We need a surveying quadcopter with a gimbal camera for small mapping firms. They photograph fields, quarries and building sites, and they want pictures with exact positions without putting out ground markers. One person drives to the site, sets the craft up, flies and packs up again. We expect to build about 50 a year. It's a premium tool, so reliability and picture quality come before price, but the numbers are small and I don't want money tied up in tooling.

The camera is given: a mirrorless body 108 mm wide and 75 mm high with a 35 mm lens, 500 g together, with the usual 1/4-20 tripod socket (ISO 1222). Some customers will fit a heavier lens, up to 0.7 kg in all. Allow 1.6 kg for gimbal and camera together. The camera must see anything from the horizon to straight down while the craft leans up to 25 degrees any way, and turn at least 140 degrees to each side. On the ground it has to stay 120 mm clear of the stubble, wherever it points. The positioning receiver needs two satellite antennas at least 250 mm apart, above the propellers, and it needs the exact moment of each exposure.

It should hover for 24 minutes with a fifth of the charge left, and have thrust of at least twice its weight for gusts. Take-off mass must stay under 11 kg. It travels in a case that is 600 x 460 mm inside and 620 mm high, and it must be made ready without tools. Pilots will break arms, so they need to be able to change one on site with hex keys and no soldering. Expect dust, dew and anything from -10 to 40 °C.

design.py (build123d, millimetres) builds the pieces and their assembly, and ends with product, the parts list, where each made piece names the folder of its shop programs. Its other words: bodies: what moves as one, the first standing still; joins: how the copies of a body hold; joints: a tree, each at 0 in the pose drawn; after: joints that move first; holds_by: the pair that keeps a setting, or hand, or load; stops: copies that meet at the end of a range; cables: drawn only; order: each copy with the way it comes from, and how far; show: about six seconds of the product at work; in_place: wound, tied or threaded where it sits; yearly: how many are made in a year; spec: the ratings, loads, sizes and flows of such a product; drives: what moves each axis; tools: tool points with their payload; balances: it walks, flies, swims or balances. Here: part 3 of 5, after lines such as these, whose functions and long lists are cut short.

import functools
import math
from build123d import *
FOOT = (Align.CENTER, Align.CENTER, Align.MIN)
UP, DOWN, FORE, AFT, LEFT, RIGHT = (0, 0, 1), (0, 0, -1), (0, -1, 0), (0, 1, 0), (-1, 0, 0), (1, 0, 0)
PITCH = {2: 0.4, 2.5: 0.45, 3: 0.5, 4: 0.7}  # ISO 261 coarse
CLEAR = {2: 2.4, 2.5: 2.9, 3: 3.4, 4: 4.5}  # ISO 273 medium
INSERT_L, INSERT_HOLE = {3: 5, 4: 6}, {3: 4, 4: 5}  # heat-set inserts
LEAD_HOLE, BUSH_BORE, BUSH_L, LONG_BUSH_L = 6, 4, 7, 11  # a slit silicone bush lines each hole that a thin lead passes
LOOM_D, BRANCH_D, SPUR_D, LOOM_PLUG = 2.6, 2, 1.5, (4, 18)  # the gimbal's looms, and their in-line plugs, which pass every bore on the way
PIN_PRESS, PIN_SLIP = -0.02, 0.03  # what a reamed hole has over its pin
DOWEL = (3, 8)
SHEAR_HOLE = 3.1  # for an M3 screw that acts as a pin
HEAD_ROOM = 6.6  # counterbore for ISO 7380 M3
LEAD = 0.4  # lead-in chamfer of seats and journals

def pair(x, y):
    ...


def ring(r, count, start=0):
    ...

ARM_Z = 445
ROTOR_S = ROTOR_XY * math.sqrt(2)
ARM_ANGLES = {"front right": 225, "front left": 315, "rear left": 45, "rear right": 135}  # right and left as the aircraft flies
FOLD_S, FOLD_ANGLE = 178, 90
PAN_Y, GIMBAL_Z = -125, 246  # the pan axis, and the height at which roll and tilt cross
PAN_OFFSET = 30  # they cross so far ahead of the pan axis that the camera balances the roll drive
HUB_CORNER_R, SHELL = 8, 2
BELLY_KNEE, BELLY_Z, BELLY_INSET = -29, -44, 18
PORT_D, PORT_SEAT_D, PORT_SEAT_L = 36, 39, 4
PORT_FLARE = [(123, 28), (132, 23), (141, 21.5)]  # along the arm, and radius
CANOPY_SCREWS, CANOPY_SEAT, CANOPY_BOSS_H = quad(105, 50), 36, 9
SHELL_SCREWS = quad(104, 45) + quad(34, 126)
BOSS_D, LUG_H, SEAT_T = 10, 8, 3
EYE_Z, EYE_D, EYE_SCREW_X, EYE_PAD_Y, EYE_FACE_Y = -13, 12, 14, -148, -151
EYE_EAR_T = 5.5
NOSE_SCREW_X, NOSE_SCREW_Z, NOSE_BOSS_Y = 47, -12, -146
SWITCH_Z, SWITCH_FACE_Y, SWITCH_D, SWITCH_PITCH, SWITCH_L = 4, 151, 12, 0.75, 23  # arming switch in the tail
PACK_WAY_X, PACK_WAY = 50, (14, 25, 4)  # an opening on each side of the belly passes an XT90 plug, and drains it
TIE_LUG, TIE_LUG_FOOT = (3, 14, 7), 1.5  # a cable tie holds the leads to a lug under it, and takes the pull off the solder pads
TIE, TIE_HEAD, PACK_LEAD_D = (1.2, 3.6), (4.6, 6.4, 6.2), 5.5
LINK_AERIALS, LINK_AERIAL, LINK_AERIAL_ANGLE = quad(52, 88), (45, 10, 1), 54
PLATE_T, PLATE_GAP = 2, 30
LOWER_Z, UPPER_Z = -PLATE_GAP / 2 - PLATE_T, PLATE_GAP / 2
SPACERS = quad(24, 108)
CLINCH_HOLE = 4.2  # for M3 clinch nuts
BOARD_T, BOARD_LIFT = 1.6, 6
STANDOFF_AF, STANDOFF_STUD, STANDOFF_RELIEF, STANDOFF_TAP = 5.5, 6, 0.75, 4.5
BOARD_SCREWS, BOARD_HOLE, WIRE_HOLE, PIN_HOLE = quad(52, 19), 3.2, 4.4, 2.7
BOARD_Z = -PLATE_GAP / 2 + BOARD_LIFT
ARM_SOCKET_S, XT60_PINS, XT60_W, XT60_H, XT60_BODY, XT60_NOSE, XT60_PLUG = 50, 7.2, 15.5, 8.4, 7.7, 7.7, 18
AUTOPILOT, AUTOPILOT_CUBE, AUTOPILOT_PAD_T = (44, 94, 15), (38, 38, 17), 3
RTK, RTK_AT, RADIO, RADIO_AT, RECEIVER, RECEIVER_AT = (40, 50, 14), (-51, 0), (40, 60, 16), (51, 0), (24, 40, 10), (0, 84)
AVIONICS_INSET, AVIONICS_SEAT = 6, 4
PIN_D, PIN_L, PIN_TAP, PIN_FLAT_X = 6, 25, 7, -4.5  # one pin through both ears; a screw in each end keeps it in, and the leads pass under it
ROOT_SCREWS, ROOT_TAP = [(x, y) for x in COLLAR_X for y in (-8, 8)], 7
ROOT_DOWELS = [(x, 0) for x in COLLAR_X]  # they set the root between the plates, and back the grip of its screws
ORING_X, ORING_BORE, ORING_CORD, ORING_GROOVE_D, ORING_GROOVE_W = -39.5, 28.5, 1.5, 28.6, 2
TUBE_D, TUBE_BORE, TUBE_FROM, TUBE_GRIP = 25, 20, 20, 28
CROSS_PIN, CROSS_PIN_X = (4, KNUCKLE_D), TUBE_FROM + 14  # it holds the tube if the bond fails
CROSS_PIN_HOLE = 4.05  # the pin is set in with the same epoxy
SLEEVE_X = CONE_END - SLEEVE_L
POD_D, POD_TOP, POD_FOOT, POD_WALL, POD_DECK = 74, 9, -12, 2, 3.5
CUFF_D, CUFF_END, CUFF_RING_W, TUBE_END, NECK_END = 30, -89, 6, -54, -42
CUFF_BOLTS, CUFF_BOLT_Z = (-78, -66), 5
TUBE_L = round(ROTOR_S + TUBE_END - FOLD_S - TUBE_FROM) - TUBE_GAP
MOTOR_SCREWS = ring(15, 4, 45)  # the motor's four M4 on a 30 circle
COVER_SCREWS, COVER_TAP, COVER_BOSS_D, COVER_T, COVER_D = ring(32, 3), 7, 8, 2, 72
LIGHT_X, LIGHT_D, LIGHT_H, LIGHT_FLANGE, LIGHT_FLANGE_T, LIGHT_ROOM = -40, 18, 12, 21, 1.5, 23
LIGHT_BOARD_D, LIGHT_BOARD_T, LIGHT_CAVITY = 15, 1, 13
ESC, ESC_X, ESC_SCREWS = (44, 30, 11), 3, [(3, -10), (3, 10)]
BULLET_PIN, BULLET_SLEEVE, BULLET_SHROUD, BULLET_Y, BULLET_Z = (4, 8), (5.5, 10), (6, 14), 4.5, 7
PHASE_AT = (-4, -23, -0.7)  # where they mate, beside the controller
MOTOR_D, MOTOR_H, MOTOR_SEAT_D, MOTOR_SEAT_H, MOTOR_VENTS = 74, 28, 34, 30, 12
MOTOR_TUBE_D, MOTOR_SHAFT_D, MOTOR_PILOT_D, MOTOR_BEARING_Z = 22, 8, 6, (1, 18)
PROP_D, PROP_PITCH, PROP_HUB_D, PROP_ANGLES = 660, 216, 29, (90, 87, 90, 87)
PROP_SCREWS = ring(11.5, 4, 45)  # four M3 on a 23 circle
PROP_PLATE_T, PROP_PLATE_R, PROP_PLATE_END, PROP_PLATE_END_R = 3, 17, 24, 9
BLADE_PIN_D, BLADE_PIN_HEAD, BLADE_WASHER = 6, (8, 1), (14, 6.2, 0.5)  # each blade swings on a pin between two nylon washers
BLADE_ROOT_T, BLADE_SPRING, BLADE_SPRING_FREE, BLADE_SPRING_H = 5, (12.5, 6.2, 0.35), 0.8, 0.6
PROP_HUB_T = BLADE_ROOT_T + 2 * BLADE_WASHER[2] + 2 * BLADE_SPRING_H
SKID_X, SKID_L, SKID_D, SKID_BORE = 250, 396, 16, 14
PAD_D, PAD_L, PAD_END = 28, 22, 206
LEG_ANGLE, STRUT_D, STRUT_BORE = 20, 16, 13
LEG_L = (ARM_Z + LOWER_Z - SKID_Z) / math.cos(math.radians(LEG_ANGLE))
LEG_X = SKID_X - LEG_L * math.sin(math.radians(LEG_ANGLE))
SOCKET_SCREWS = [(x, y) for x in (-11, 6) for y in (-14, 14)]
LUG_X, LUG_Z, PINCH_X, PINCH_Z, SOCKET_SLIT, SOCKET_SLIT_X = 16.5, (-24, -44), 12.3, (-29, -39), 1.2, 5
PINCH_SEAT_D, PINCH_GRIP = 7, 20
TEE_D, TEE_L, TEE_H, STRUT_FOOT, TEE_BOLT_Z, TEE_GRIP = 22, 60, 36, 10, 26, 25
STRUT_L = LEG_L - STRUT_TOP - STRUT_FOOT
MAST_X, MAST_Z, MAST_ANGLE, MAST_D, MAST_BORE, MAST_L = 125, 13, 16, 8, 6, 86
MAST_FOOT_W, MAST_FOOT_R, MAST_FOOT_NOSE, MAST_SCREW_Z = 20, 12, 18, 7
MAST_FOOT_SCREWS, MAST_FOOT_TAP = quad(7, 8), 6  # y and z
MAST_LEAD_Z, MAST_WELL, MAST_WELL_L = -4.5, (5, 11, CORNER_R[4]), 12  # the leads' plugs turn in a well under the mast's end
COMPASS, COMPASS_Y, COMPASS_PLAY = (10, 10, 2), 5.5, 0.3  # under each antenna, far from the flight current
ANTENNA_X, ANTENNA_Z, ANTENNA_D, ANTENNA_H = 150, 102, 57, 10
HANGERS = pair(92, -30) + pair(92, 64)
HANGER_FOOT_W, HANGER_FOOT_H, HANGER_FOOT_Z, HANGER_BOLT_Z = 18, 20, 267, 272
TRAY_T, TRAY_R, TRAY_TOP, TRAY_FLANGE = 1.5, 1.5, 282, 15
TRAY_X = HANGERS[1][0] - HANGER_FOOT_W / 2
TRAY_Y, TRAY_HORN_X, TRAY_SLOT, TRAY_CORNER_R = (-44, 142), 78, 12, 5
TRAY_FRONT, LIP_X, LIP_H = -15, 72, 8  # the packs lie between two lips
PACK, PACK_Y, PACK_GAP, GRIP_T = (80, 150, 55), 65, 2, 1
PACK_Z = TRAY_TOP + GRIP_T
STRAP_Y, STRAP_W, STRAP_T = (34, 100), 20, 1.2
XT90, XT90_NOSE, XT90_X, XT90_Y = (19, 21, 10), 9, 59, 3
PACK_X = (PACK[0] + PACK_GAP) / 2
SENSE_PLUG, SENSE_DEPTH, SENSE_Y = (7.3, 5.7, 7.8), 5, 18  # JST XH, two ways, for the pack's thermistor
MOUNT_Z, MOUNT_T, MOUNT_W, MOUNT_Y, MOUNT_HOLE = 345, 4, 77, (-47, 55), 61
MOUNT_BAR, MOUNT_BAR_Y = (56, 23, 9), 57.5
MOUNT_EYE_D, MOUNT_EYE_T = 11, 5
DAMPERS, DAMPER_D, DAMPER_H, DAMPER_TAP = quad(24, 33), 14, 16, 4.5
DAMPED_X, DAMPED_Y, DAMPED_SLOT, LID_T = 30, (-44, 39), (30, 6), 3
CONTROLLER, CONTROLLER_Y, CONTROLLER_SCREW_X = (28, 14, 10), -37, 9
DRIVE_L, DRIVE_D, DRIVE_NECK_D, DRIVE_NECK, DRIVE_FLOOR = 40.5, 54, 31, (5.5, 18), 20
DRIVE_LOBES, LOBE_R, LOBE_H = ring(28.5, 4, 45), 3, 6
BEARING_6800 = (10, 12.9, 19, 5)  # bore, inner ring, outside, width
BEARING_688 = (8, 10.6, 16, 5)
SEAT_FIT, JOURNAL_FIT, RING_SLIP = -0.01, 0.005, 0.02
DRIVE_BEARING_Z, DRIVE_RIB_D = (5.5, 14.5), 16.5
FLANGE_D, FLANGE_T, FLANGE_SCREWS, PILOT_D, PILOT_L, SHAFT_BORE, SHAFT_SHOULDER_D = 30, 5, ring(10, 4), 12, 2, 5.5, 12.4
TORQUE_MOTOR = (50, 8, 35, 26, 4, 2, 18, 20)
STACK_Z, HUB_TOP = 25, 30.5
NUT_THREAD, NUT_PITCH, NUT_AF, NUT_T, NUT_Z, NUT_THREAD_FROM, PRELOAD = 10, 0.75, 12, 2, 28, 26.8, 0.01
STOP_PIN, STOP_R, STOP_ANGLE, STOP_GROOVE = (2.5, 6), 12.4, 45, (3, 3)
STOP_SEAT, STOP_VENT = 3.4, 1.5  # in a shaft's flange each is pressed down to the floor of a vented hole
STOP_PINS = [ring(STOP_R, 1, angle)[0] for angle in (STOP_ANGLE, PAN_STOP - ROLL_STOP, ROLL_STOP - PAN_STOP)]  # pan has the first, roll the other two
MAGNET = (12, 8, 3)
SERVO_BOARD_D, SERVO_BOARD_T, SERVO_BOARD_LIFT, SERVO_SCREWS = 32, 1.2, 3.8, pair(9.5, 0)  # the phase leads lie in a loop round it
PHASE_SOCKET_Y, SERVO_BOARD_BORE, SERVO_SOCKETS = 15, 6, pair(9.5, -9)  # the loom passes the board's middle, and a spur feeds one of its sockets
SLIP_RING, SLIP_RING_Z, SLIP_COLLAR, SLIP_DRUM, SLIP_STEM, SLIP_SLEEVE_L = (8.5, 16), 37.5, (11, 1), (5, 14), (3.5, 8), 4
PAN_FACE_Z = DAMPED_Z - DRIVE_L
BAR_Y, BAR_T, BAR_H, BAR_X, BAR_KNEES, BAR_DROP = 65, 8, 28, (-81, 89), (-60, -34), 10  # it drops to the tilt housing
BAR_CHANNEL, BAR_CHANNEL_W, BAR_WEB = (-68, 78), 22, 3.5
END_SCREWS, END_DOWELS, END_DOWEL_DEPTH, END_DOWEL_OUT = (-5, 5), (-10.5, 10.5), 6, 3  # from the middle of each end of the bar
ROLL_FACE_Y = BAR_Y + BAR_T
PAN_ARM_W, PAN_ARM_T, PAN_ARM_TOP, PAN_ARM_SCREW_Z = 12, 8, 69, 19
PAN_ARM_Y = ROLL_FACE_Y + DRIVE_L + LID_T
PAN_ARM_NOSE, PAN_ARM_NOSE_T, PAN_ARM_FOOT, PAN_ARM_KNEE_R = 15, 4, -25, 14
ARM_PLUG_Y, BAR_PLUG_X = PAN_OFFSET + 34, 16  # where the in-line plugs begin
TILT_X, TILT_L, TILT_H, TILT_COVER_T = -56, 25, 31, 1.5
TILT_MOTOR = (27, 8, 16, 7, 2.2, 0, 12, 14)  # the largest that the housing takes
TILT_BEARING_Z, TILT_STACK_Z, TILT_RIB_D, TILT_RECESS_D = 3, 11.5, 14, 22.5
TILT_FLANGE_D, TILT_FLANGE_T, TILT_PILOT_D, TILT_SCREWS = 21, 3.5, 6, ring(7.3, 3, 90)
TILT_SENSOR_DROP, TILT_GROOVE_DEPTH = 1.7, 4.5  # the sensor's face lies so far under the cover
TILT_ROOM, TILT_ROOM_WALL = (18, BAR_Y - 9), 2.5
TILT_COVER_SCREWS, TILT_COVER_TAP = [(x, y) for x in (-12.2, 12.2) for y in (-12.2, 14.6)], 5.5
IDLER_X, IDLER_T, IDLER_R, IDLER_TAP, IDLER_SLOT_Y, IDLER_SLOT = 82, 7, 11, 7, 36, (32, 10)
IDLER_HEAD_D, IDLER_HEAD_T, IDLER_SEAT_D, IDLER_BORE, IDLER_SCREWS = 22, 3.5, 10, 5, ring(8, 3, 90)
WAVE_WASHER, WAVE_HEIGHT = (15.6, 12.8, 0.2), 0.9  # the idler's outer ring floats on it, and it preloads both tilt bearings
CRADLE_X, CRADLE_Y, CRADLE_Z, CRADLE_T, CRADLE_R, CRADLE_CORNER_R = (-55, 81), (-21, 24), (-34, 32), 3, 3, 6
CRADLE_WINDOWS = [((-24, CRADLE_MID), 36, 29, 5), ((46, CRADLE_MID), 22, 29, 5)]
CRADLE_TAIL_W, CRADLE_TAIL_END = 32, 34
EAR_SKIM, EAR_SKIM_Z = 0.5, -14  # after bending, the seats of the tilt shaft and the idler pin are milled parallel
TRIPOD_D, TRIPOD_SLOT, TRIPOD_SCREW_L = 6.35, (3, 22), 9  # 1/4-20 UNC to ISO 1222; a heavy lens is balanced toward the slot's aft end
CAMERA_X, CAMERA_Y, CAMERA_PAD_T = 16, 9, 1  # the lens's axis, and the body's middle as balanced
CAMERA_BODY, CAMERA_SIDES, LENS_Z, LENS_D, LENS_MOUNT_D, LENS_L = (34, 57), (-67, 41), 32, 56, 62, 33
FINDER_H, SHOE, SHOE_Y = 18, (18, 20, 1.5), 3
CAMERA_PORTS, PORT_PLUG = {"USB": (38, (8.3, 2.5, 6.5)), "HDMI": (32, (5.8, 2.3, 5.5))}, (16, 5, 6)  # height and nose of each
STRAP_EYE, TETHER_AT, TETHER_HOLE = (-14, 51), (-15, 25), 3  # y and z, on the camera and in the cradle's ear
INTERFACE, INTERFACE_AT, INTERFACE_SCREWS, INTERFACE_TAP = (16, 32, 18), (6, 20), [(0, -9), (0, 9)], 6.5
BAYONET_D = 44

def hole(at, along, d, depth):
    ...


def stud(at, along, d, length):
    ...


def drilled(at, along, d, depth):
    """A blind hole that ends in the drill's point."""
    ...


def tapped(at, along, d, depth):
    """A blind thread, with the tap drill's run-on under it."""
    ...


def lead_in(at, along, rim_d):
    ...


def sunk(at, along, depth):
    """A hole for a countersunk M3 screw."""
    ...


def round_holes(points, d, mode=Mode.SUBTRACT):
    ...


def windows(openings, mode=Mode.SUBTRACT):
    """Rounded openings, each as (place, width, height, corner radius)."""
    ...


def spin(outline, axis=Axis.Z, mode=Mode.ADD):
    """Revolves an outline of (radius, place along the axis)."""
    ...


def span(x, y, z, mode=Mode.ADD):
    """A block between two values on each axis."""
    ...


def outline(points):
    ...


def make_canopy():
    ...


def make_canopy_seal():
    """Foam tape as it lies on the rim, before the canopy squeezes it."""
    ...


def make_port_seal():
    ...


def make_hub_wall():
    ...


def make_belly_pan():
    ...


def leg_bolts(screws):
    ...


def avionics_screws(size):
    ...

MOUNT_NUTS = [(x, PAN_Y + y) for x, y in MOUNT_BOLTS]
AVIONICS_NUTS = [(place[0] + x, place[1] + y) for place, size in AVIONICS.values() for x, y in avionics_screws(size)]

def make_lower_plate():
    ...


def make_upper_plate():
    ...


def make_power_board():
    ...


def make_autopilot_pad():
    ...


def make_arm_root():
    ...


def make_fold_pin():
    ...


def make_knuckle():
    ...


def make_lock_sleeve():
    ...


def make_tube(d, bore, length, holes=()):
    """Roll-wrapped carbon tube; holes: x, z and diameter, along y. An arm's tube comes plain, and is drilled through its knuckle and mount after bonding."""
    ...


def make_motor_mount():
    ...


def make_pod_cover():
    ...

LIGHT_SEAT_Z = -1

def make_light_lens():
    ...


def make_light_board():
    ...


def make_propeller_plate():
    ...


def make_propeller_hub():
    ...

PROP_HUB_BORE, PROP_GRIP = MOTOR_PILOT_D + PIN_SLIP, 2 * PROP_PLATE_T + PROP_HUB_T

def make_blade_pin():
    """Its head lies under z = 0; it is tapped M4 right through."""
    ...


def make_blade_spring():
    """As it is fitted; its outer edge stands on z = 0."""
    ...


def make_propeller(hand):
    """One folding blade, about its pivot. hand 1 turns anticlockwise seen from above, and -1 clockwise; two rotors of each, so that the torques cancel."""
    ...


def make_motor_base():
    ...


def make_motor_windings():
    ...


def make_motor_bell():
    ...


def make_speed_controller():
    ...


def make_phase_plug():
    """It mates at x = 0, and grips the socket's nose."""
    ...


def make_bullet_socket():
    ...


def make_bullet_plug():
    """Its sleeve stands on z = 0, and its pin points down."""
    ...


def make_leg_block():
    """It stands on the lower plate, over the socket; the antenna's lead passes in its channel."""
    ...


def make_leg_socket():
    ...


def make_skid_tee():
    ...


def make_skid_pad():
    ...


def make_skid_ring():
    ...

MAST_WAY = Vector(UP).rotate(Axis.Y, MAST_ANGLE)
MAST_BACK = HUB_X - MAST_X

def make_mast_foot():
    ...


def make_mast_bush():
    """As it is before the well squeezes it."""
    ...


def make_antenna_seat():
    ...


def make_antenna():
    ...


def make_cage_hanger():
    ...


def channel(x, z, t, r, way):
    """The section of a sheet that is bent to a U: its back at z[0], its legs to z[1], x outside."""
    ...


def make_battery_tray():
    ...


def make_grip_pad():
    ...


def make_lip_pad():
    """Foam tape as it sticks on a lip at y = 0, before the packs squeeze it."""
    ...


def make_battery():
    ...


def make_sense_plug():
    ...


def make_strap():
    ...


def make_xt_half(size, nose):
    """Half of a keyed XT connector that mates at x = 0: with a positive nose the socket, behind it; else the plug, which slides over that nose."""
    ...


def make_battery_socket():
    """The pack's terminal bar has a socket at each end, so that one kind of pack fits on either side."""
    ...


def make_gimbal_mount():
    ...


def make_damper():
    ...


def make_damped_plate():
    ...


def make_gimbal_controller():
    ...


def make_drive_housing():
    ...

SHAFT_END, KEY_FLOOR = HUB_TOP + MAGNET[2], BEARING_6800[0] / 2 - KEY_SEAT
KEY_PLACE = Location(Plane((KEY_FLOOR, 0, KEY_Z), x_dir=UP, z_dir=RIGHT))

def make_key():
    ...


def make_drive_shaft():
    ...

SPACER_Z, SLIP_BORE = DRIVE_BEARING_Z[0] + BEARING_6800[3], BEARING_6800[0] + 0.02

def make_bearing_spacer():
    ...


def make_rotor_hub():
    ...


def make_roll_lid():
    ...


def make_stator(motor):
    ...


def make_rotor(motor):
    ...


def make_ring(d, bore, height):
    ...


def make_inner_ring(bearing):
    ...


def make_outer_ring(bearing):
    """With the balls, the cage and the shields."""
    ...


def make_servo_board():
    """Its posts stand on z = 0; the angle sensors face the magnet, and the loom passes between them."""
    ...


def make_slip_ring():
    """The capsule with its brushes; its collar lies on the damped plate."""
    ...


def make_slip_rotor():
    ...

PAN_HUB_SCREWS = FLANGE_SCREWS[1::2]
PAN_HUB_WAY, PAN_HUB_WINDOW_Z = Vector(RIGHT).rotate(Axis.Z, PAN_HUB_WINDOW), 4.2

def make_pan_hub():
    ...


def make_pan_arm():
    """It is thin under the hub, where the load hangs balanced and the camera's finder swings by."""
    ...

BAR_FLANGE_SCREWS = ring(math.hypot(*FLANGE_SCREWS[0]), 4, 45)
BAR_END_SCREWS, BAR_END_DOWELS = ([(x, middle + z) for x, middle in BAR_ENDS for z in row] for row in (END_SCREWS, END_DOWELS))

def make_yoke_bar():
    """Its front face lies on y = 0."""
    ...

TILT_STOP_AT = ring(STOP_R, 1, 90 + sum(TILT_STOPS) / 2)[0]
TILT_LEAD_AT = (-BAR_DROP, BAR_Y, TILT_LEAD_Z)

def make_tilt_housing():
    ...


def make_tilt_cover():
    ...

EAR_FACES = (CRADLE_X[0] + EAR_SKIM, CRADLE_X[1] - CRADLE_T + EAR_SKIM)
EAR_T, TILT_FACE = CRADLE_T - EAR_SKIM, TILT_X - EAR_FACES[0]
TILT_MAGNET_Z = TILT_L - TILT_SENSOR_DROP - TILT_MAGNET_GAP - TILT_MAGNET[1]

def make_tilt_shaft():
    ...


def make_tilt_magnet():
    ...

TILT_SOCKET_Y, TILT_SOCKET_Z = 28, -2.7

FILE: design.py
def make_tilt_board():
    """A tail carries its two sockets into the housing's room."""
    with BuildPart() as board:
        stud((0, 0, 0), DOWN, TILT_MOTOR[0] - 2, 1.2)
        span((-2, 2), (-2, 2), (-TILT_SENSOR_DROP, -1.2))
        span((-4, 4), (0, TILT_SOCKET_Y), (-1.2, 0))
        span((-9, 7), (TILT_SOCKET_Y - 5, TILT_SOCKET_Y), (TILT_SOCKET_Z - 1.5, 0))
    return board.part


IDLER_RING_SEAT = (BEARING_688[2] + RING_SLIP, BEARING_688[3] + WAVE_HEIGHT)
IDLER_END_SCREWS, IDLER_END_DOWELS = ([(IDLER_T / 2, BAR_Y, z) for z in row] for row in (END_SCREWS, END_DOWELS))


def make_idler_arm():
    """Its inner face lies on x = 0."""
    lower, upper = ([(0, s * IDLER_R), (TILT_ROOM[1], s * BAR_H / 2), (BAR_Y, s * BAR_H / 2)] for s in (-1, 1))
    with BuildPart() as arm:
        with BuildSketch(Plane.YZ):
            Circle(IDLER_R)
            outline(lower + upper[::-1])
            round_holes([(0, 0)], WAVE_WASHER[1])
            with Locations((IDLER_SLOT_Y, 0)):  # the camera's loom passes here
                SlotOverall(*IDLER_SLOT, mode=Mode.SUBTRACT)
        extrude(amount=IDLER_T)
        hole((0, 0, 0), RIGHT, *IDLER_RING_SEAT)
        lead_in((0, 0, 0), RIGHT, IDLER_RING_SEAT[0] + 2 * LEAD)
        for mouth in IDLER_END_SCREWS:
            tapped(mouth, FORE, 3, IDLER_TAP)
        for mouth in IDLER_END_DOWELS:
            drilled(mouth, FORE, DOWEL[0] + PIN_PRESS, END_DOWEL_DEPTH)
    return arm.part


def make_wave_washer():
    outside, bore, t = WAVE_WASHER
    wave = (WAVE_HEIGHT - t) / 2
    rims = [Spline(*[(x, y, wave + wave * math.cos(3 * math.atan2(y, x))) for x, y in ring(d / 2, 36)], periodic=True) for d in (bore, outside)]
    with BuildPart() as washer:
        extrude(Face.make_surface_from_curves(*[rim.edge() for rim in rims]), t, dir=UP)
    return washer.part


IDLER_SHOULDER, IDLER_JOURNAL_R = IDLER_X - EAR_FACES[1], (BEARING_688[0] + JOURNAL_FIT) / 2
IDLER_OUTSIDE = [
    (IDLER_HEAD_D / 2, -IDLER_HEAD_T), (IDLER_HEAD_D / 2, 0), (IDLER_SEAT_D / 2 - 0.02, 0),
    (IDLER_SEAT_D / 2 - 0.02, IDLER_SHOULDER - 0.3), (IDLER_SEAT_D / 2 - 0.32, IDLER_SHOULDER),
    (IDLER_JOURNAL_R, IDLER_SHOULDER), (IDLER_JOURNAL_R, IDLER_SHOULDER + BEARING_688[3] + 0.1),
    (IDLER_JOURNAL_R - LEAD, IDLER_SHOULDER + BEARING_688[3] + 0.5)]


def make_idler_pin():
    with BuildPart() as pin:
        spin([(IDLER_BORE / 2, -IDLER_HEAD_T), *IDLER_OUTSIDE, (IDLER_BORE / 2, IDLER_OUTSIDE[-1][1])])
        for x, y in IDLER_SCREWS:
            hole((x, y, 0), DOWN, CLEAR[2.5], IDLER_HEAD_T)
    return pin.part


TILT_PLACE = Location(Plane((TILT_X, 0, 0), x_dir=UP, z_dir=LEFT))
IDLER_PLACE = Location(Plane((EAR_FACES[1], 0, 0), x_dir=DOWN, z_dir=RIGHT))
# the mouths of the holes that are drilled in the ears
EAR_SUNK = [(CRADLE_X[0] + CRADLE_T, y, x) for x, y in TILT_SCREWS] + [(CRADLE_X[1], INTERFACE_AT[0] + y, INTERFACE_AT[1] - x) for x, y in INTERFACE_SCREWS]
EAR_TAPPED = [(CRADLE_X[1], y, -x) for x, y in IDLER_SCREWS]
EAR_REAMED = [((CRADLE_X[0] + CRADLE_T, 0, 0), TILT_PILOT_D), ((CRADLE_X[1], 0, 0), IDLER_SEAT_D),
              ((CRADLE_X[0] + CRADLE_T, *TILT_STOP_AT[::-1]), STOP_PIN[0] + PIN_PRESS)]


def camera_seat(front):
    """The plan of what the camera stands on; it slides in the slot until it balances."""
    with BuildSketch() as seat:
        with Locations((CAMERA_X, (front + CRADLE_TAIL_END) / 2)):
            RectangleRounded(CRADLE_TAIL_W, CRADLE_TAIL_END - front, CRADLE_CORNER_R)
    return seat.sketch


def tripod_slot(mode):
    with Locations((CAMERA_X, sum(TRIPOD_SLOT) / 2)):
        SlotCenterToCenter(TRIPOD_SLOT[1] - TRIPOD_SLOT[0], TRIPOD_D + 0.4, rotation=90, mode=mode)


def bent_cradle():
    """The cradle as it leaves the press brake."""
    with BuildPart() as cradle:
        extrude(Plane.XZ.offset(-CRADLE_Y[1]) * channel(CRADLE_X, CRADLE_Z, CRADLE_T, CRADLE_R, 1), CRADLE_Y[1] - CRADLE_Y[0], dir=FORE)
        fillet(cradle.edges().filter_by(Axis.X).group_by(Axis.Z)[-1], CRADLE_CORNER_R)
        extrude(Pos(0, 0, CRADLE_Z[0]) * camera_seat(0), CRADLE_T)
        with BuildSketch(Plane.XY.offset(CRADLE_Z[0])):
            tripod_slot(Mode.ADD)
            windows(CRADLE_WINDOWS, Mode.ADD)
        extrude(amount=CRADLE_T, mode=Mode.SUBTRACT)
        hole((CRADLE_X[1], *TETHER_AT), LEFT, TETHER_HOLE, CRADLE_T)
    return cradle.part


def make_cradle():
    with BuildPart() as cradle:
        add(bent_cradle())
        for face in EAR_FACES:
            span((face - EAR_SKIM, face), CRADLE_Y, (EAR_SKIM_Z, CRADLE_Z[1]), Mode.SUBTRACT)
        for mouth, d in EAR_REAMED + [(mouth, 2.5) for mouth in EAR_TAPPED]:
            hole(mouth, LEFT, d, CRADLE_T)
        for mouth in EAR_SUNK:
            sunk(mouth, LEFT, CRADLE_T)
    return cradle.part


def make_camera_pad():
    with BuildPart() as pad:
        with BuildSketch():
            add(camera_seat(CAMERA_Y - CAMERA_BODY[0] / 2 - 4))
            tripod_slot(Mode.SUBTRACT)
        extrude(amount=CAMERA_PAD_T)
    return pad.part


# ---- Bought units
def make_camera():
    """A mirrorless body; the origin is its tripod socket, 1/4-20 UNC."""
    depth, height = CAMERA_BODY
    left, right = CAMERA_SIDES
    with BuildPart() as grip:
        with BuildSketch(Plane.XY.offset(1)):
            with Locations((left + 15.5, -depth / 2 - 4)):
                RectangleRounded(30, 30, 11)
        extrude(amount=height - 15)
        fillet(grip.edges().group_by(Axis.Z)[-1], 3)
    with BuildPart() as camera:
        with BuildSketch():
            with Locations(((left + right) / 2, 0)):
                RectangleRounded(right - left, depth, 5)
        extrude(amount=height)
        fillet(camera.edges().group_by(Axis.Z)[-1], 3)
        fillet(camera.edges().group_by(Axis.Z)[0], 2.5)
        add(grip.part)
        with BuildSketch(Plane.XZ.offset(-depth / 2)) as finder:  # it flies without its eyecup
            outline([(-23, height - 2), (23, height - 2), (12, height + FINDER_H), (-12, height + FINDER_H)])
            fillet(finder.vertices().group_by(Axis.Y)[-1], 3)
        extrude(amount=depth - 2)
        top = height + FINDER_H
        with BuildSketch(Plane.YZ):
            outline([(depth / 2 - 3, top), (depth / 2, top), (depth / 2, top - 5)])
        extrude(amount=right, both=True, mode=Mode.SUBTRACT)
        with Locations((0, SHOE_Y, top - SHOE[2])):  # hot shoe
            Box(SHOE[0] - 0.04, *SHOE[1:], align=FOOT, mode=Mode.SUBTRACT)
        for z, (w, h, length) in CAMERA_PORTS.values():
            span((right - length, right), (-w / 2, w / 2), (z - h / 2 + 0.02, z + h / 2 - 0.02), Mode.SUBTRACT)
        stud((right, STRAP_EYE[0] + 1, STRAP_EYE[1]), AFT, 6, 2)
        hole((right + 1.2, STRAP_EYE[0] + 1, STRAP_EYE[1]), AFT, 2, 2)
        span((-9, 9), (-depth / 2 + 1, -depth / 2 + 3), (height + 7, height + 13), Mode.SUBTRACT)
        for x, d, h in ((-33, 17, 5), (left + 10, 15, 3)):  # dials
            stud((x, 5, height), UP, d, h)
        stud((left + 15, -depth / 2 - 9, height - 14), UP, 10, 3)  # shutter button
        stud((0, -depth / 2 + 1, LENS_Z), FORE, LENS_MOUNT_D, 5)
        hole((0, -depth / 2 - 4, LENS_Z), AFT, BAYONET_D, 4)
        hole((0, -depth / 2 - 2, LENS_Z), AFT, BAYONET_D + 4, 2)
        span((-30, right - 6), (depth / 2 - 0.6, depth / 2), (7, height - 9), Mode.SUBTRACT)  # screen
        hole((0, 0, 0), UP, TRIPOD_D, 6.5)
    return camera.part


def make_lens():
    r = LENS_D / 2
    with BuildPart() as lens:
        spin([(0, -4), (BAYONET_D / 2 + 2, -4), (BAYONET_D / 2 + 2, -2), (BAYONET_D / 2, -2), (BAYONET_D / 2, 0), (r + 1, 0), (r + 1, 3), (r, 4), (r, 12),
              (r + 0.7, 12.5), (r + 0.7, 23), (r, 23.5), (r, LENS_L - 5), (r - 2, LENS_L - 4), (r - 5, LENS_L - 4),
              (r - 6, LENS_L - 6), (11, LENS_L - 8), (11, LENS_L - 10), (0, LENS_L - 10)])
    return lens.part


def make_lens_glass():
    with BuildPart() as glass:
        with BuildSketch(Plane.XZ):
            with BuildLine():
                Polyline((0, 3.5), (0, 0), (11, 0), (11, 1.5))
                TangentArc((0, 3.5), (11, 1.5), tangent=(1, 0))
            make_face()
        revolve(axis=Axis.Z)
    return glass.part


def make_camera_screw():
    with BuildPart() as screw:
        spin([(0, -TRIPOD_SCREW_L), (TRIPOD_D / 2 - 0.6, -TRIPOD_SCREW_L), (TRIPOD_D / 2, 0.6 - TRIPOD_SCREW_L), (TRIPOD_D / 2, 0),
              (7, 0), (7, 1.5), (6, 2.5), (0, 2.5)])
        span((-7, 7), (-0.8, 0.8), (1.2, 2.5), Mode.SUBTRACT)
    return screw.part


def make_port_plug(nose):
    """An angled plug: its body stands on z = 0, and its nose points down."""
    with BuildPart() as plug:
        Box(*PORT_PLUG, align=FOOT)
        fillet(plug.edges().filter_by(Axis.X), 1)
        with Locations((0, 0, -nose[2])):
            Box(*nose, align=FOOT)
    return plug.part


def make_shoe_plug():
    with BuildPart() as plug:
        Box(*SHOE, align=FOOT)
        Box(SHOE[0] - 4, SHOE[1] - 6, SHOE[2] + 2.5, align=FOOT)
        chamfer(plug.edges().group_by(Axis.Z)[-1], 0.6)
    return plug.part

def make_camera_interface():
    """Its back lies on z = 0."""
    with BuildPart() as box:
        Box(*INTERFACE, align=FOOT)
        fillet(box.edges().filter_by(Axis.Z), 2)
        for x, y in INTERFACE_SCREWS:
            hole((x, y, 0), UP, 3, INTERFACE_TAP)
    return box.part


def make_loom_plug():
    """A mated plug and socket; they lie on z = 0, along x."""
    width, length = LOOM_PLUG
    with BuildPart() as plug:
        span((0, length), (-width / 2, width / 2), (0, width))
        fillet(plug.edges().filter_by(Axis.X), 1)
    return plug.part


def make_link_aerial():
    with BuildPart() as aerial:
        with BuildSketch():
            RectangleRounded(*LINK_AERIAL[:2], 1)
        extrude(amount=LINK_AERIAL[2])
    return aerial.part


def make_case(size, screws=()):
    """An electronics unit in its case, with a row of sockets in each end."""
    with BuildPart() as case:
        Box(*size, align=FOOT)
        fillet(case.edges().filter_by(Axis.Z), min(size) / 5)
        if size[2] > 8:
            with Locations((0, 0, size[2] / 2 + 1)):
                with GridLocations(11, size[1], int(size[0] // 12), 2):
                    Box(8, 4, 4, mode=Mode.SUBTRACT)
        for x, y in screws:
            hole((x, y, 0), UP, CLEAR[3], AVIONICS_SEAT)
            hole((x, y, AVIONICS_SEAT), UP, HEAD_ROOM, size[2])
    return case.part


def make_avionics(size):
    return make_case(size, avionics_screws(size))


def make_autopilot():
    with BuildPart() as autopilot:
        add(make_case(AUTOPILOT))
        with BuildSketch(Plane.XY.offset(AUTOPILOT[2])):
            RectangleRounded(*AUTOPILOT_CUBE[:2], 4)
        extrude(amount=AUTOPILOT_CUBE[2])
    return autopilot.part


def make_pilot_camera():
    """Its ears lie on z = 0, and it looks along +z."""
    with BuildPart() as camera:
        span((-9.5, 9.5), (-9.5, 9.5), (-18, 0))
        span((-EYE_SCREW_X - 4, EYE_SCREW_X + 4), (-4, 4), (-EYE_EAR_T, 0))
        stud((0, 0, 0), UP, EYE_D, 4.5)
        hole((0, 0, 4), UP, EYE_D - 3, 1)
        for x, y in pair(EYE_SCREW_X, 0):
            hole((x, y, 0), DOWN, 2.5, EYE_EAR_T)
    return camera.part


def make_arming_switch():
    r = SWITCH_D / 2
    with BuildPart() as switch:
        spin([(0, 5 - SWITCH_L), (r - 1, 5 - SWITCH_L), (r - 1, -12), (r, -12), (r, 0), (r + 1, 0),
              (r + 1, 0.7), (r + 0.2, 1.5), (4.5, 1.5), (4.5, 1.8), (0, 1.8)])
        for x, y in pair(2.5, 0):
            span((x - 0.25, x + 0.25), (-1.1, 1.1), (-SWITCH_L, 5 - SWITCH_L))
    return switch.part


def make_panel_nut(d, across_flats, height):
    with BuildPart() as nut:
        with BuildSketch():
            RegularPolygon(across_flats / 2, 6, major_radius=False)
            round_holes([(0, 0)], d)
        extrude(amount=height)
    return nut.part


def make_board_standoff():
    with BuildPart() as standoff:
        Cylinder(0.59 * STANDOFF_AF, BOARD_LIFT, align=FOOT)
        chamfer(standoff.edges().filter_by(GeomType.CIRCLE), 0.08 * STANDOFF_AF)
        with BuildSketch():
            RegularPolygon(STANDOFF_AF / 2, 6, major_radius=False, rotation=30)
        extrude(amount=BOARD_LIFT, mode=Mode.INTERSECT)
        hole((0, 0, BOARD_LIFT), DOWN, 3, STANDOFF_TAP)
        stud((0, 0, 0), DOWN, 3 - 1.3 * PITCH[3], STANDOFF_RELIEF)
        stud((0, 0, -STANDOFF_RELIEF), DOWN, 3, STANDOFF_STUD - STANDOFF_RELIEF)
        chamfer(standoff.edges().group_by(Axis.Z)[0], 0.6 * PITCH[3])
    return standoff.part


def make_cable_tie():
    """Round the lug, which ends at x = 0, and the leads beyond it."""
    length, width = TIE_LUG[0] + PACK_LEAD_D, TIE_LUG[1]
    with BuildPart() as tie:
        with BuildSketch():
            with Locations((length / 2 - TIE_LUG[0], 0)):
                RectangleRounded(length + 2 * TIE[0], width + 2 * TIE[0], 2 * TIE[0])
                RectangleRounded(length, width, TIE[0], mode=Mode.SUBTRACT)
        extrude(amount=TIE[1] / 2, both=True)
        with Locations((-TIE_LUG[0] - TIE_HEAD[0] / 2, 0)):
            Box(*TIE_HEAD)
    return tie.part


def make_oring():
    with BuildPart() as oring:
        Torus((ORING_BORE + ORING_CORD) / 2, ORING_CORD / 2)
    return oring.part


def make_dowel(d, length):
    with BuildPart() as pin:
        Cylinder(d / 2, length, align=FOOT)
        chamfer(pin.edges().filter_by(GeomType.CIRCLE), d / 10)
    return pin.part


@functools.cache
def make_screw(standard, d, length):
    r, tip = d / 2, 0.12 * d
    head = {
        "ISO4762": [(r, 0), (0.75 * d + 0.4, 0), (0.75 * d + 0.4, 0.9 * d), (0.65 * d + 0.4, d), (0, d)],
        "ISO7380": [(r, 0), (0.95 * d, 0), (0.95 * d, 0.08 * d), (0.86 * d, 0.22 * d), (0.62 * d, 0.44 * d), (0.38 * d, 0.55 * d), (0, 0.55 * d)],
        "ISO10642": [(r, -0.62 * d), (1.12 * d, 0), (0, 0)]}[standard]
    with BuildPart() as screw:
        spin([(0, -length), (r - tip, -length), (r, tip - length), *head])
        with BuildSketch(Plane.XY.offset(head[-1][1])):
            RegularPolygon((0.4 if standard == "ISO4762" else 0.32) * d, 6, major_radius=False)
        extrude(amount=-0.42 * d, mode=Mode.SUBTRACT)
    return screw.part


def make_lock_nut():
    with BuildPart() as nut:
        with BuildSketch():
            RegularPolygon(2.75, 6, major_radius=False)
        extrude(amount=2.4)
        Cone(2.7, 2.2, 4, align=FOOT)
        hole((0, 0, 0), UP, 3, 4)
    return nut.part


def make_insert(d):
    with BuildPart() as insert:
        spin([(d / 2, 0), (d / 2 + 0.5, 0), (d / 2 + 0.5, -INSERT_L[d]), (d / 2, -INSERT_L[d])])
    return insert.part


def make_clinch_nut():
    with BuildPart() as nut:
        spin([(1.5, -0.9), (CLINCH_HOLE / 2, -0.9), (CLINCH_HOLE / 2, 0), (3.15, 0), (3.15, 1.5), (1.5, 1.5)])
    return nut.part


# ---- Where the pieces stand
def at(point, way=UP):
    """A place whose z points along way; a screw's head looks that way."""
    return Location(Plane(point, z_dir=way))


def places(frames, points, z, way=UP):
    return [frame * at((x, y, z), way) for frame in frames for x, y in points]


HUB = Pos(0, 0, ARM_Z)
ARMS = [HUB * Rot(0, 0, a) for a in ARM_ANGLES.values()]
FOLDS = [arm * Pos(FOLD_S, 0, 0) for arm in ARMS]
PODS = [arm * Pos(ROTOR_S, 0, 0) for arm in ARMS]
MOTORS = [pod * Pos(0, 0, POD_TOP) for pod in PODS]
PROPS = [motor * Pos(0, 0, MOTOR_SEAT_H) * Rot(0, 0, angle) for motor, angle in zip(MOTORS, PROP_ANGLES)]
BLADES = [prop * Rot(0, 0, angle) * Pos(PROP_PLATE_END, 0, 0) for prop in PROPS for angle in (0, 180)]
LIGHTS = [pod * Pos(LIGHT_X, 0, POD_FOOT) for pod in PODS]
SIDES = [Rot(0, 0, 0), Rot(0, 0, 180)]
LEGS = [side * Pos(LEG_X, 0, ARM_Z + LOWER_Z) * Rot(0, -LEG_ANGLE, 0) for side in SIDES]
TEES = [leg * Pos(0, 0, -LEG_L) for leg in LEGS]
MASTS = [HUB * side * Pos(MAST_X, 0, MAST_Z) for side in SIDES]
ANTENNAS = [HUB * side * Pos(ANTENNA_X, 0, ANTENNA_Z) for side in SIDES]
ARM_PLUGS = [arm * Pos(ARM_SOCKET_S + XT60_BODY, 0, BOARD_Z + BOARD_T) for arm in ARMS]
PACK_PLUGS = [Pos(0, XT90_Y, PACK_Z + PACK[2]) * side * Pos(XT90_X, 0, 0) for side in SIDES]
DECK = HUB * Pos(0, 0, UPPER_Z + PLATE_T)
MOUNT = Pos(0, PAN_Y, MOUNT_Z)
GIMBAL = Pos(0, PAN_Y - PAN_OFFSET, GIMBAL_Z)
PAN_HUB = GIMBAL * Pos(0, PAN_OFFSET, PAN_ARM_TOP)
PAN, ROLL = DRIVES = [Pos(0, PAN_Y, PAN_FACE_Z), GIMBAL * Pos(0, ROLL_FACE_Y, 0) * Rot(-90, 0, 0)]
SHAFTS = [PAN, ROLL * Rot(0, 0, 45)]
TILT, IDLER = GIMBAL * TILT_PLACE, GIMBAL * IDLER_PLACE
CRADLE_FLOOR = GIMBAL * Pos(0, 0, CRADLE_Z[0] + CRADLE_T)
CAMERA = CRADLE_FLOOR * Pos(CAMERA_X, CAMERA_Y, CAMERA_PAD_T)
PORTS = {name: CAMERA * Location(Plane((CAMERA_SIDES[1], 0, z), x_dir=AFT, z_dir=RIGHT)) for name, (z, _) in CAMERA_PORTS.items()}
HOT_SHOE = CAMERA * Pos(0, SHOE_Y, CAMERA_BODY[1] + FINDER_H - SHOE[2])
INTERFACE_PLACE = GIMBAL * Location(Plane((EAR_FACES[1], *INTERFACE_AT), x_dir=DOWN, z_dir=LEFT))
LOOM_PLUGS = [GIMBAL * Location(Plane((PAN_ARM_W / 2, ARM_PLUG_Y, PAN_ARM_TOP - PAN_ARM_T / 2), x_dir=AFT, z_dir=RIGHT)),
              GIMBAL * Location(Plane((BAR_PLUG_X, ROLL_FACE_Y - BAR_WEB, 0), x_dir=RIGHT, z_dir=FORE))]
STOP_FOOT = FLANGE_T - STOP_SEAT - 0.1
STOPS = [*places(SHAFTS[:1], STOP_PINS[:1], STOP_FOOT), *places(SHAFTS[1:], STOP_PINS[1:], STOP_FOOT), TILT * Pos(*TILT_STOP_AT, TILT_FACE - EAR_T)]
LIPS = [Pos(0, TRAY_FRONT + TRAY_T, TRAY_TOP), Pos(0, TRAY_Y[1] + TRAY_R, TRAY_TOP) * Rot(0, 0, 180)]
COMPASSES = [antenna * Pos(0, COMPASS_Y, -COMPASS[2] - COMPASS_PLAY) for antenna in ANTENNAS]
AERIALS = [HUB * Pos(x, y, BELLY_Z + SHELL) * Rot(0, 0, math.copysign(LINK_AERIAL_ANGLE, -x * y)) for x, y in LINK_AERIALS]
CLINCHES = places([HUB], MOUNT_NUTS, -PLATE_GAP / 2) + places([HUB], BOARD_SCREWS, LOWER_Z, DOWN) + places([HUB], AVIONICS_NUTS, UPPER_Z, DOWN)
LENS = CAMERA * at((0, -CAMERA_BODY[0] / 2 - 4, LENS_Z), FORE)
ALONG_ARM = Rot(0, 90, 0)
# the piece that each bush sits in, and its place
BUSHES = [(lid, drive * Pos(*socket, DRIVE_L)) for lid, drive, socket in zip(("Damped plate-1", "Roll lid-1"), DRIVES, SERVO_SOCKETS)]
LONG_BUSHES = [
    ("Pan hub-1", PAN_HUB * at(PAN_HUB_WAY * (PILOT_D / 2 - 1) + Vector(0, 0, PAN_HUB_WINDOW_Z), PAN_HUB_WAY)),
    ("Tilt housing-1", TILT * Pos(TILT_LEAD_AT) * at((0, -LONG_BUSH_L, 0), AFT)),
    ("Pan arm-1", GIMBAL * at((0, PAN_ARM_Y - LID_T, 0), AFT))]

# Screws in metal threads go in with medium threadlocker, and the camera's has a locking patch; through bolts have nylon-insert nuts.
# The cuff bolts, tee bolts and mast screws are shear pins behind a bond, and are only nipped up.
# name: standard, thread, length, places
SCREWS = {
    "Lower root screw": ("ISO7380", 3, 8, places(FOLDS, ROOT_SCREWS, LOWER_Z, DOWN)),
    "Upper root screw": ("ISO7380", 3, 8, places(FOLDS, ROOT_SCREWS, UPPER_Z + PLATE_T)),
    "Lower spacer screw": ("ISO7380", 3, 8, places([HUB], SPACERS, LOWER_Z, DOWN)),
    "Upper spacer screw": ("ISO7380", 3, 8, places([DECK], SPACERS, 0)),
    "Board screw": ("ISO7380", 3, 5, places([HUB], BOARD_SCREWS, BOARD_Z + BOARD_T)),
    "Avionics screw": ("ISO7380", 3, 8, places([DECK], AVIONICS_NUTS, AVIONICS_SEAT)),
    "Shell screw": ("ISO7380", 3, 10, places([HUB], SHELL_SCREWS, LOWER_Z - SEAT_T, DOWN)),
    "Canopy screw": ("ISO7380", 3, 8, places([HUB], CANOPY_SCREWS, CANOPY_SEAT + SEAT_T)),
    "Eye screw": ("ISO7380", 2.5, 8, [HUB * at((x, y, EYE_Z), FORE) for x, y in pair(EYE_SCREW_X, EYE_FACE_Y)]),
    "Fold screw": ("ISO7380", 4, 6, [fold * at((0, s * PIN_L / 2, 0), (0, s, 0)) for fold in FOLDS for s in (1, -1)]),
    "Cuff bolt": ("ISO7380", 3, 35, [pod * at((x, s * CUFF_D / 2, CUFF_BOLT_Z), (0, s, 0)) for pod, s in zip(PODS, (1, -1, 1, -1)) for x in CUFF_BOLTS]),
    "Motor screw": ("ISO7380", 4, 8, places(PODS, MOTOR_SCREWS, POD_TOP - POD_DECK, DOWN)),
    "Cover screw": ("ISO7380", 3, 8, places(PODS, COVER_SCREWS, POD_FOOT - COVER_T, DOWN)),
    "Controller screw": ("ISO7380", 3, 6, places(PODS, ESC_SCREWS, POD_FOOT - COVER_T, DOWN)),
    "Propeller screw": ("ISO7380", 3, 18, places(PROPS, PROP_SCREWS, PROP_GRIP)),
    "Blade screw": ("ISO7380", 4, 8, places(BLADES, [(0, 0)], PROP_GRIP)),
    "Inner socket screw": ("ISO7380", 4, 40, places([DECK], leg_bolts(SOCKET_SCREWS[:2]), 0)),
    "Outer socket screw": ("ISO7380", 4, 40, places([HUB], leg_bolts(SOCKET_SCREWS[2:]), UPPER_Z)),
    "Pinch bolt": ("ISO7380", 3, 25, [leg * at((PINCH_X, -s * PINCH_GRIP / 2, z), (0, -s, 0)) for leg, s in zip(LEGS, (1, -1)) for z in PINCH_Z]),
    "Tee bolt": ("ISO7380", 3, 30, [tee * at((0, -s * TEE_GRIP / 2, TEE_BOLT_Z), (0, -s, 0)) for tee, s in zip(TEES, (1, -1))]),
    "Mast foot screw": ("ISO7380", 3, 8, [mast * at((MAST_BACK - SEAT_T, y, z), LEFT) for mast in MASTS for y, z in MAST_FOOT_SCREWS]),
    "Mast screw": ("ISO7380", 3, 8, [mast * at(MAST_WAY * MAST_SCREW_Z + Vector(0, -s * MAST_FOOT_W / 2, 0), (0, -s, 0)) for mast, s in zip(MASTS, (1, -1))]),
    "Hanger screw": ("ISO7380", 4, 12, places([HUB], HANGERS, LOWER_Z + PLATE_T)),
    "Tray screw": ("ISO7380", 4, 12, [at((math.copysign(TRAY_X - TRAY_T, x), y, HANGER_BOLT_Z), (-x, 0, 0)) for x, y in HANGERS]),
    "Nose screw": ("ISO7380", 4, 12, [HUB * at((x, y, NOSE_SCREW_Z), FORE) for x, y in pair(NOSE_SCREW_X, NOSE_BOSS_Y - MOUNT_EYE_T)]),
    "Mount bolt": ("ISO4762", 3, 40, places([HUB], MOUNT_NUTS, BELLY_Z - MOUNT_BAR[2], DOWN)),
    "Lower damper screw": ("ISO7380", 3, 8, places([MOUNT], DAMPERS, 0, DOWN)),
    "Upper damper screw": ("ISO7380", 3, 6, places([PAN], DAMPERS + pair(CONTROLLER_SCREW_X, CONTROLLER_Y), DRIVE_L + LID_T)),
    "Lid screw": ("ISO7380", 2.5, 8, places(DRIVES, DRIVE_LOBES, DRIVE_L + LID_T)),
    "Servo board screw": ("ISO4762", 2, 8, places(DRIVES, SERVO_SCREWS, DRIVE_L - SERVO_BOARD_LIFT - SERVO_BOARD_T, DOWN)),
    "Pan arm screw": ("ISO10642", 3, 18, places([PAN_HUB], PAN_HUB_SCREWS, -PAN_ARM_NOSE_T, DOWN)),
    "Roll lid screw": ("ISO10642", 3, 10, places([ROLL], [(0, -PAN_ARM_SCREW_Z), (0, PAN_ARM_SCREW_Z)], DRIVE_L, DOWN)),
    "Roll flange screw": ("ISO7380", 3, 8, places([ROLL], BAR_FLANGE_SCREWS, -BAR_WEB, DOWN)),
    "Yoke screw": ("ISO7380", 3, 14, [GIMBAL * at((x, ROLL_FACE_Y, z), AFT) for x, z in BAR_END_SCREWS]),
    "Tilt cover screw": ("ISO7380", 2.5, 6, places([TILT], TILT_COVER_SCREWS, TILT_L + TILT_COVER_T)),
    "Tilt flange screw": ("ISO10642", 3, 6, places([TILT], TILT_SCREWS, TILT_FACE - EAR_T, DOWN)),
    "Idler screw": ("ISO7380", 2.5, 6, places([IDLER], IDLER_SCREWS, -IDLER_HEAD_T, DOWN)),
    "Interface screw": ("ISO10642", 3, 8, places([INTERFACE_PLACE], INTERFACE_SCREWS, -EAR_T, DOWN)),
}


def screws(name):
    standard, d, length, where = SCREWS[name]
    return copies(make_screw(standard, d, length), where)


def nuts(bolt, grip):
    return copies(make_lock_nut(), [place * Pos(0, 0, -grip) * Rot(180, 0, 0) for place in SCREWS[bolt][3]])


def copies(piece, frames, place=Location()):
    return [frame * place * piece for frame in frames]


if __name__ == "__main__":
    lens, xt60 = make_light_lens(), (XT60_W, XT60_H)
    tube_holes = [(0, CROSS_PIN_X - TUBE_FROM, CROSS_PIN_HOLE),
                  *[(-CUFF_BOLT_Z, ROTOR_S + x - FOLD_S - TUBE_FROM, SHEAR_HOLE) for x in CUFF_BOLTS]]
    springs_top = PROP_PLATE_T + 2 * BLADE_SPRING_H
    blade_seat = Pos(0, 0, springs_top + BLADE_WASHER[2])
    assembly = Compound(children=[
        HUB * Pos(0, 0, LOWER_Z) * make_lower_plate(),  # Lower plate-1
        HUB * Pos(0, 0, UPPER_Z) * make_upper_plate(),  # Upper plate-1
        HUB * make_hub_wall(),  # Hub wall-1
        HUB * make_belly_pan(),  # Belly pan-1
        HUB * make_canopy(),  # Canopy-1
        HUB * make_canopy_seal(),  # Canopy seal-1
        *copies(make_port_seal(), ARMS, Pos(PORT_FLARE[2][0] - PORT_SEAT_L, 0, 0) * ALONG_ARM),  # Port seal
        *copies(make_ring(6, 3, PLATE_GAP), places([HUB], SPACERS, -PLATE_GAP / 2)),  # Plate spacer
        *copies(make_leg_block(), [HUB * side * Pos(LEG_X, 0, -PLATE_GAP / 2) for side in SIDES]),  # Leg block
        *copies(make_insert(3), places([HUB], CANOPY_SCREWS, CANOPY_SEAT) + places([HUB], SHELL_SCREWS, -PLATE_GAP / 2, DOWN)),  # Shell insert
        *copies(make_insert(4), [HUB * at((x, y, NOSE_SCREW_Z), FORE) for x, y in pair(NOSE_SCREW_X, NOSE_BOSS_Y)]),  # Nose insert
        *copies(make_clinch_nut(), CLINCHES),  # Clinch nut
        *copies(make_link_aerial(), AERIALS),  # Link aerial
        *copies(make_cable_tie(), [HUB * side for side in SIDES], Pos(PACK_WAY_X, 0, BELLY_Z - TIE_LUG[2] / 2)),  # Cable tie
        HUB * Pos(0, 0, BOARD_Z) * make_power_board(),  # Power board-1
        *copies(make_board_standoff(), places([HUB], BOARD_SCREWS, -PLATE_GAP / 2)),  # Board standoff
        *copies(make_xt_half((XT60_BODY + 1.8, *xt60), XT60_NOSE), ARM_PLUGS),  # Arm socket
        *copies(make_xt_half((XT60_PLUG, *xt60), -XT60_NOSE), ARM_PLUGS),  # Arm plug
        DECK * make_autopilot_pad(),  # Autopilot pad-1
        DECK * Pos(0, 0, AUTOPILOT_PAD_T) * make_autopilot(),  # Autopilot-1
        DECK * Pos(RTK_AT) * make_avionics(RTK),  # RTK receiver-1
        DECK * Pos(RADIO_AT) * make_avionics(RADIO),  # Radio-1
        DECK * Pos(RECEIVER_AT) * make_avionics(RECEIVER),  # Control receiver-1
        HUB * Pos(0, EYE_PAD_Y, EYE_Z) * Rot(90, 0, 0) * make_pilot_camera(),  # Pilot camera-1
        HUB * at((0, SWITCH_FACE_Y, SWITCH_Z), AFT) * make_arming_switch(),  # Arming switch-1
        HUB * at((0, SWITCH_FACE_Y - SHELL, SWITCH_Z), FORE) * make_panel_nut(SWITCH_D, SWITCH_D + 2, 3),  # Switch nut-1
        *copies(make_arm_root(), FOLDS),  # Arm root
        *copies(make_dowel(*DOWEL), places(FOLDS, ROOT_DOWELS, LOWER_Z) + places(FOLDS, ROOT_DOWELS, UPPER_Z + PLATE_T, DOWN)),  # Root dowel
        *copies(make_oring(), FOLDS, Pos(ORING_X, 0, 0) * ALONG_ARM),  # O-ring
        *copies(make_lock_sleeve(), FOLDS, Pos(SLEEVE_X, 0, 0) * ALONG_ARM),  # Lock sleeve
        *copies(make_fold_pin(), FOLDS, at((0, -PIN_L / 2, 0), AFT)),  # Fold pin
        *copies(make_knuckle(), FOLDS),  # Knuckle
        *copies(make_tube(TUBE_D, TUBE_BORE, TUBE_L, tube_holes), FOLDS, Pos(TUBE_FROM, 0, 0) * ALONG_ARM),  # Arm tube
        *copies(make_dowel(*CROSS_PIN), FOLDS, at((CROSS_PIN_X, -CROSS_PIN[1] / 2, 0), AFT)),  # Cross pin
        *copies(make_motor_mount(), PODS),  # Motor mount
        *nuts("Cuff bolt", CUFF_D),  # Cuff nut
        *copies(make_pod_cover(), PODS, Pos(0, 0, POD_FOOT - COVER_T)),  # Pod cover
        *copies(make_speed_controller(), PODS, Pos(ESC_X, 0, POD_FOOT)),  # Speed controller
        *copies(make_bullet_plug(), places(PODS, [(ESC_X - ESC[0] / 2, BULLET_Y)], POD_FOOT + BULLET_Z, LEFT)),  # Bullet plug
        *copies(make_bullet_socket(), places(PODS, [(ESC_X - ESC[0] / 2, -BULLET_Y)], POD_FOOT + BULLET_Z, LEFT)),  # Bullet socket
        *copies(make_phase_plug(), PODS, Pos(PHASE_AT)),  # Phase plug
        LIGHTS[0] * lens,  # Green lens-1
        LIGHTS[1] * lens,  # Red lens-1
        *copies(lens, LIGHTS[2:]),  # White lens
        *copies(make_light_board(), LIGHTS, Pos(0, 0, LIGHT_SEAT_Z + LIGHT_BOARD_T) * Rot(180, 0, 0)),  # Light board
        *copies(make_motor_base(), MOTORS),  # Motor base
        *copies(make_motor_windings(), MOTORS),  # Motor windings
        *copies(make_ring(BEARING_688[2], BEARING_688[0], BEARING_688[3]),
                [motor * Pos(0, 0, z) for motor in MOTORS for z in MOTOR_BEARING_Z]),  # Motor bearing
        *copies(make_motor_bell(), PROPS, Pos(0, 0, -MOTOR_SEAT_H)),  # Motor bell
        *copies(make_propeller_plate(), [prop * Pos(0, 0, z) for prop in PROPS for z in (0, PROP_PLATE_T + PROP_HUB_T)]),  # Propeller plate
        *copies(make_propeller_hub(), PROPS, Pos(0, 0, PROP_PLATE_T)),  # Propeller hub
        *copies(make_blade_pin(), BLADES),  # Blade pin
        *copies(make_ring(*BLADE_WASHER), [blade * Pos(0, 0, springs_top + z) for blade in BLADES for z in (0, BLADE_WASHER[2] + BLADE_ROOT_T)]),  # Blade washer
        *copies(make_blade_spring(), [blade * at((0, 0, z), side) for blade in BLADES for z, side in ((PROP_PLATE_T, UP), (springs_top, DOWN))]),  # Blade spring
        *copies(make_propeller(-1), BLADES[2:4] + BLADES[6:], blade_seat),  # Propeller CW
        *copies(make_propeller(1), BLADES[:2] + BLADES[4:6], blade_seat),  # Propeller CCW
        *copies(make_leg_socket(), LEGS),  # Leg socket
        *nuts("Pinch bolt", PINCH_GRIP),  # Pinch nut
        *copies(make_tube(STRUT_D, STRUT_BORE, STRUT_L, [(0, TEE_BOLT_Z - STRUT_FOOT, CLEAR[3])]), TEES, Pos(0, 0, STRUT_FOOT)),  # Leg strut
        *copies(make_skid_tee(), TEES),  # Skid tee
        *nuts("Tee bolt", TEE_GRIP),  # Tee nut
        *copies(make_tube(SKID_D, SKID_BORE, SKID_L), TEES, at((0, -SKID_L / 2, 0), AFT)),  # Skid
        *copies(make_skid_ring(), [tee * at((0, s * TEE_L / 2, 0), (0, s, 0)) for tee in TEES for s in (1, -1)]),  # Skid ring
        *copies(make_skid_pad(), [tee * at((0, s * (PAD_END - PAD_L), 0), (0, s, 0)) for tee in TEES for s in (1, -1)]),  # Skid pad
        *copies(make_mast_foot(), MASTS),  # Mast foot
        *copies(make_mast_bush(), MASTS, Pos(MAST_BACK, 0, MAST_LEAD_Z)),  # Mast bush
        *copies(make_tube(MAST_D, MAST_BORE, MAST_L, [(0, MAST_SCREW_Z, CLEAR[3])]), MASTS, Rot(0, MAST_ANGLE, 0)),  # Mast
        *copies(make_antenna_seat(), ANTENNAS),  # Antenna seat
        *copies(make_case(COMPASS), COMPASSES),  # Compass
        *copies(make_antenna(), ANTENNAS),  # Antenna
        *copies(make_cage_hanger(), [Pos(x, y, HANGER_FOOT_Z) for x, y in HANGERS]),  # Cage hanger
        Pos(0, 0, TRAY_TOP) * make_battery_tray(),  # Battery tray-1
        *copies(make_grip_pad(), [Pos(0, y, TRAY_TOP) for y in STRAP_Y]),  # Grip pad
        *copies(make_lip_pad(), LIPS),  # Lip pad
        *copies(make_battery(), [Pos(s * PACK_X, PACK_Y, PACK_Z) for s in (1, -1)]),  # Battery
        *copies(make_sense_plug(), [Pos(s * PACK_X, SENSE_Y, PACK_Z + PACK[2] - SENSE_DEPTH) for s in (1, -1)]),  # Thermistor plug
        *copies(make_battery_socket(), [Pos(s * PACK_X, XT90_Y, PACK_Z + PACK[2]) for s in (1, -1)]),  # Battery socket
        *copies(make_xt_half(XT90, -XT90_NOSE), PACK_PLUGS),  # Battery plug
        *copies(make_strap(), [Pos(0, y, TRAY_TOP - TRAY_T) for y in STRAP_Y]),  # Battery strap
        MOUNT * make_gimbal_mount(),  # Gimbal mount-1
        *copies(make_damper(), places([MOUNT], DAMPERS, MOUNT_T)),  # Damper
        PAN * Pos(0, 0, DRIVE_L) * make_damped_plate(),  # Damped plate-1
        PAN * Pos(0, CONTROLLER_Y, DRIVE_L - CONTROLLER[2]) * make_gimbal_controller(),  # Gimbal controller-1
        *copies(make_drive_housing(), DRIVES),  # Drive housing
        *copies(make_outer_ring(BEARING_6800), [drive * Pos(0, 0, z) for drive in DRIVES for z in DRIVE_BEARING_Z]),  # Drive bearing outer
        *copies(make_inner_ring(BEARING_6800), [drive * Pos(0, 0, z) for drive in DRIVES for z in DRIVE_BEARING_Z]),  # Drive bearing inner
        *copies(make_drive_shaft(), SHAFTS),  # Drive shaft
        *copies(make_dowel(*STOP_PIN), STOPS),  # Stop pin
        *copies(make_bearing_spacer(), SHAFTS, Pos(0, 0, SPACER_Z)),  # Bearing spacer

        *copies(make_key(), SHAFTS, KEY_PLACE),  # Shaft key
        *copies(make_panel_nut(NUT_THREAD, NUT_AF, NUT_T), SHAFTS, Pos(0, 0, NUT_Z)),  # Shaft nut
        *copies(make_rotor_hub(), SHAFTS),  # Rotor hub
        *copies(make_rotor(TORQUE_MOTOR), DRIVES, Pos(0, 0, STACK_Z)),  # Drive rotor
        *copies(make_stator(TORQUE_MOTOR), DRIVES, Pos(0, 0, STACK_Z)),  # Drive stator
        *copies(make_ring(*MAGNET), DRIVES, Pos(0, 0, HUB_TOP)),  # Encoder magnet
        *copies(make_servo_board(), DRIVES, Pos(0, 0, DRIVE_L)),  # Servo board
        PAN * make_slip_ring(),  # Slip ring-1
        PAN * make_slip_rotor(),  # Slip ring rotor-1
        PAN * Pos(0, 0, SHAFT_END - SLIP_SLEEVE_L) * make_ring(SHAFT_BORE + 0.2, SLIP_STEM[0] - 0.2, SLIP_SLEEVE_L),  # Stem sleeve-1
        PAN_HUB * make_pan_hub(),  # Pan hub-1
        GIMBAL * make_pan_arm(),  # Pan arm-1
        ROLL * Pos(0, 0, DRIVE_L) * make_roll_lid(),  # Roll lid-1
        GIMBAL * Pos(0, BAR_Y, 0) * make_yoke_bar(),  # Yoke bar-1
        *copies(make_dowel(*DOWEL), [GIMBAL * at((x, BAR_Y + END_DOWEL_OUT, z), FORE) for x, z in BAR_END_DOWELS]),  # Yoke dowel
        *copies(make_loom_plug(), LOOM_PLUGS),  # Loom plug
        TILT * make_tilt_housing(),  # Tilt housing-1
        TILT * Pos(0, 0, TILT_L) * make_tilt_cover(),  # Tilt cover-1
        TILT * Pos(0, 0, TILT_L) * make_tilt_board(),  # Tilt board-1
        TILT * Pos(0, 0, TILT_STACK_Z) * make_stator(TILT_MOTOR),  # Tilt stator-1
        TILT * Pos(0, 0, TILT_STACK_Z) * make_rotor(TILT_MOTOR),  # Tilt rotor-1
        TILT * Pos(0, 0, TILT_MAGNET_Z) * make_tilt_magnet(),  # Tilt magnet-1
        TILT * make_tilt_shaft(),  # Tilt shaft-1
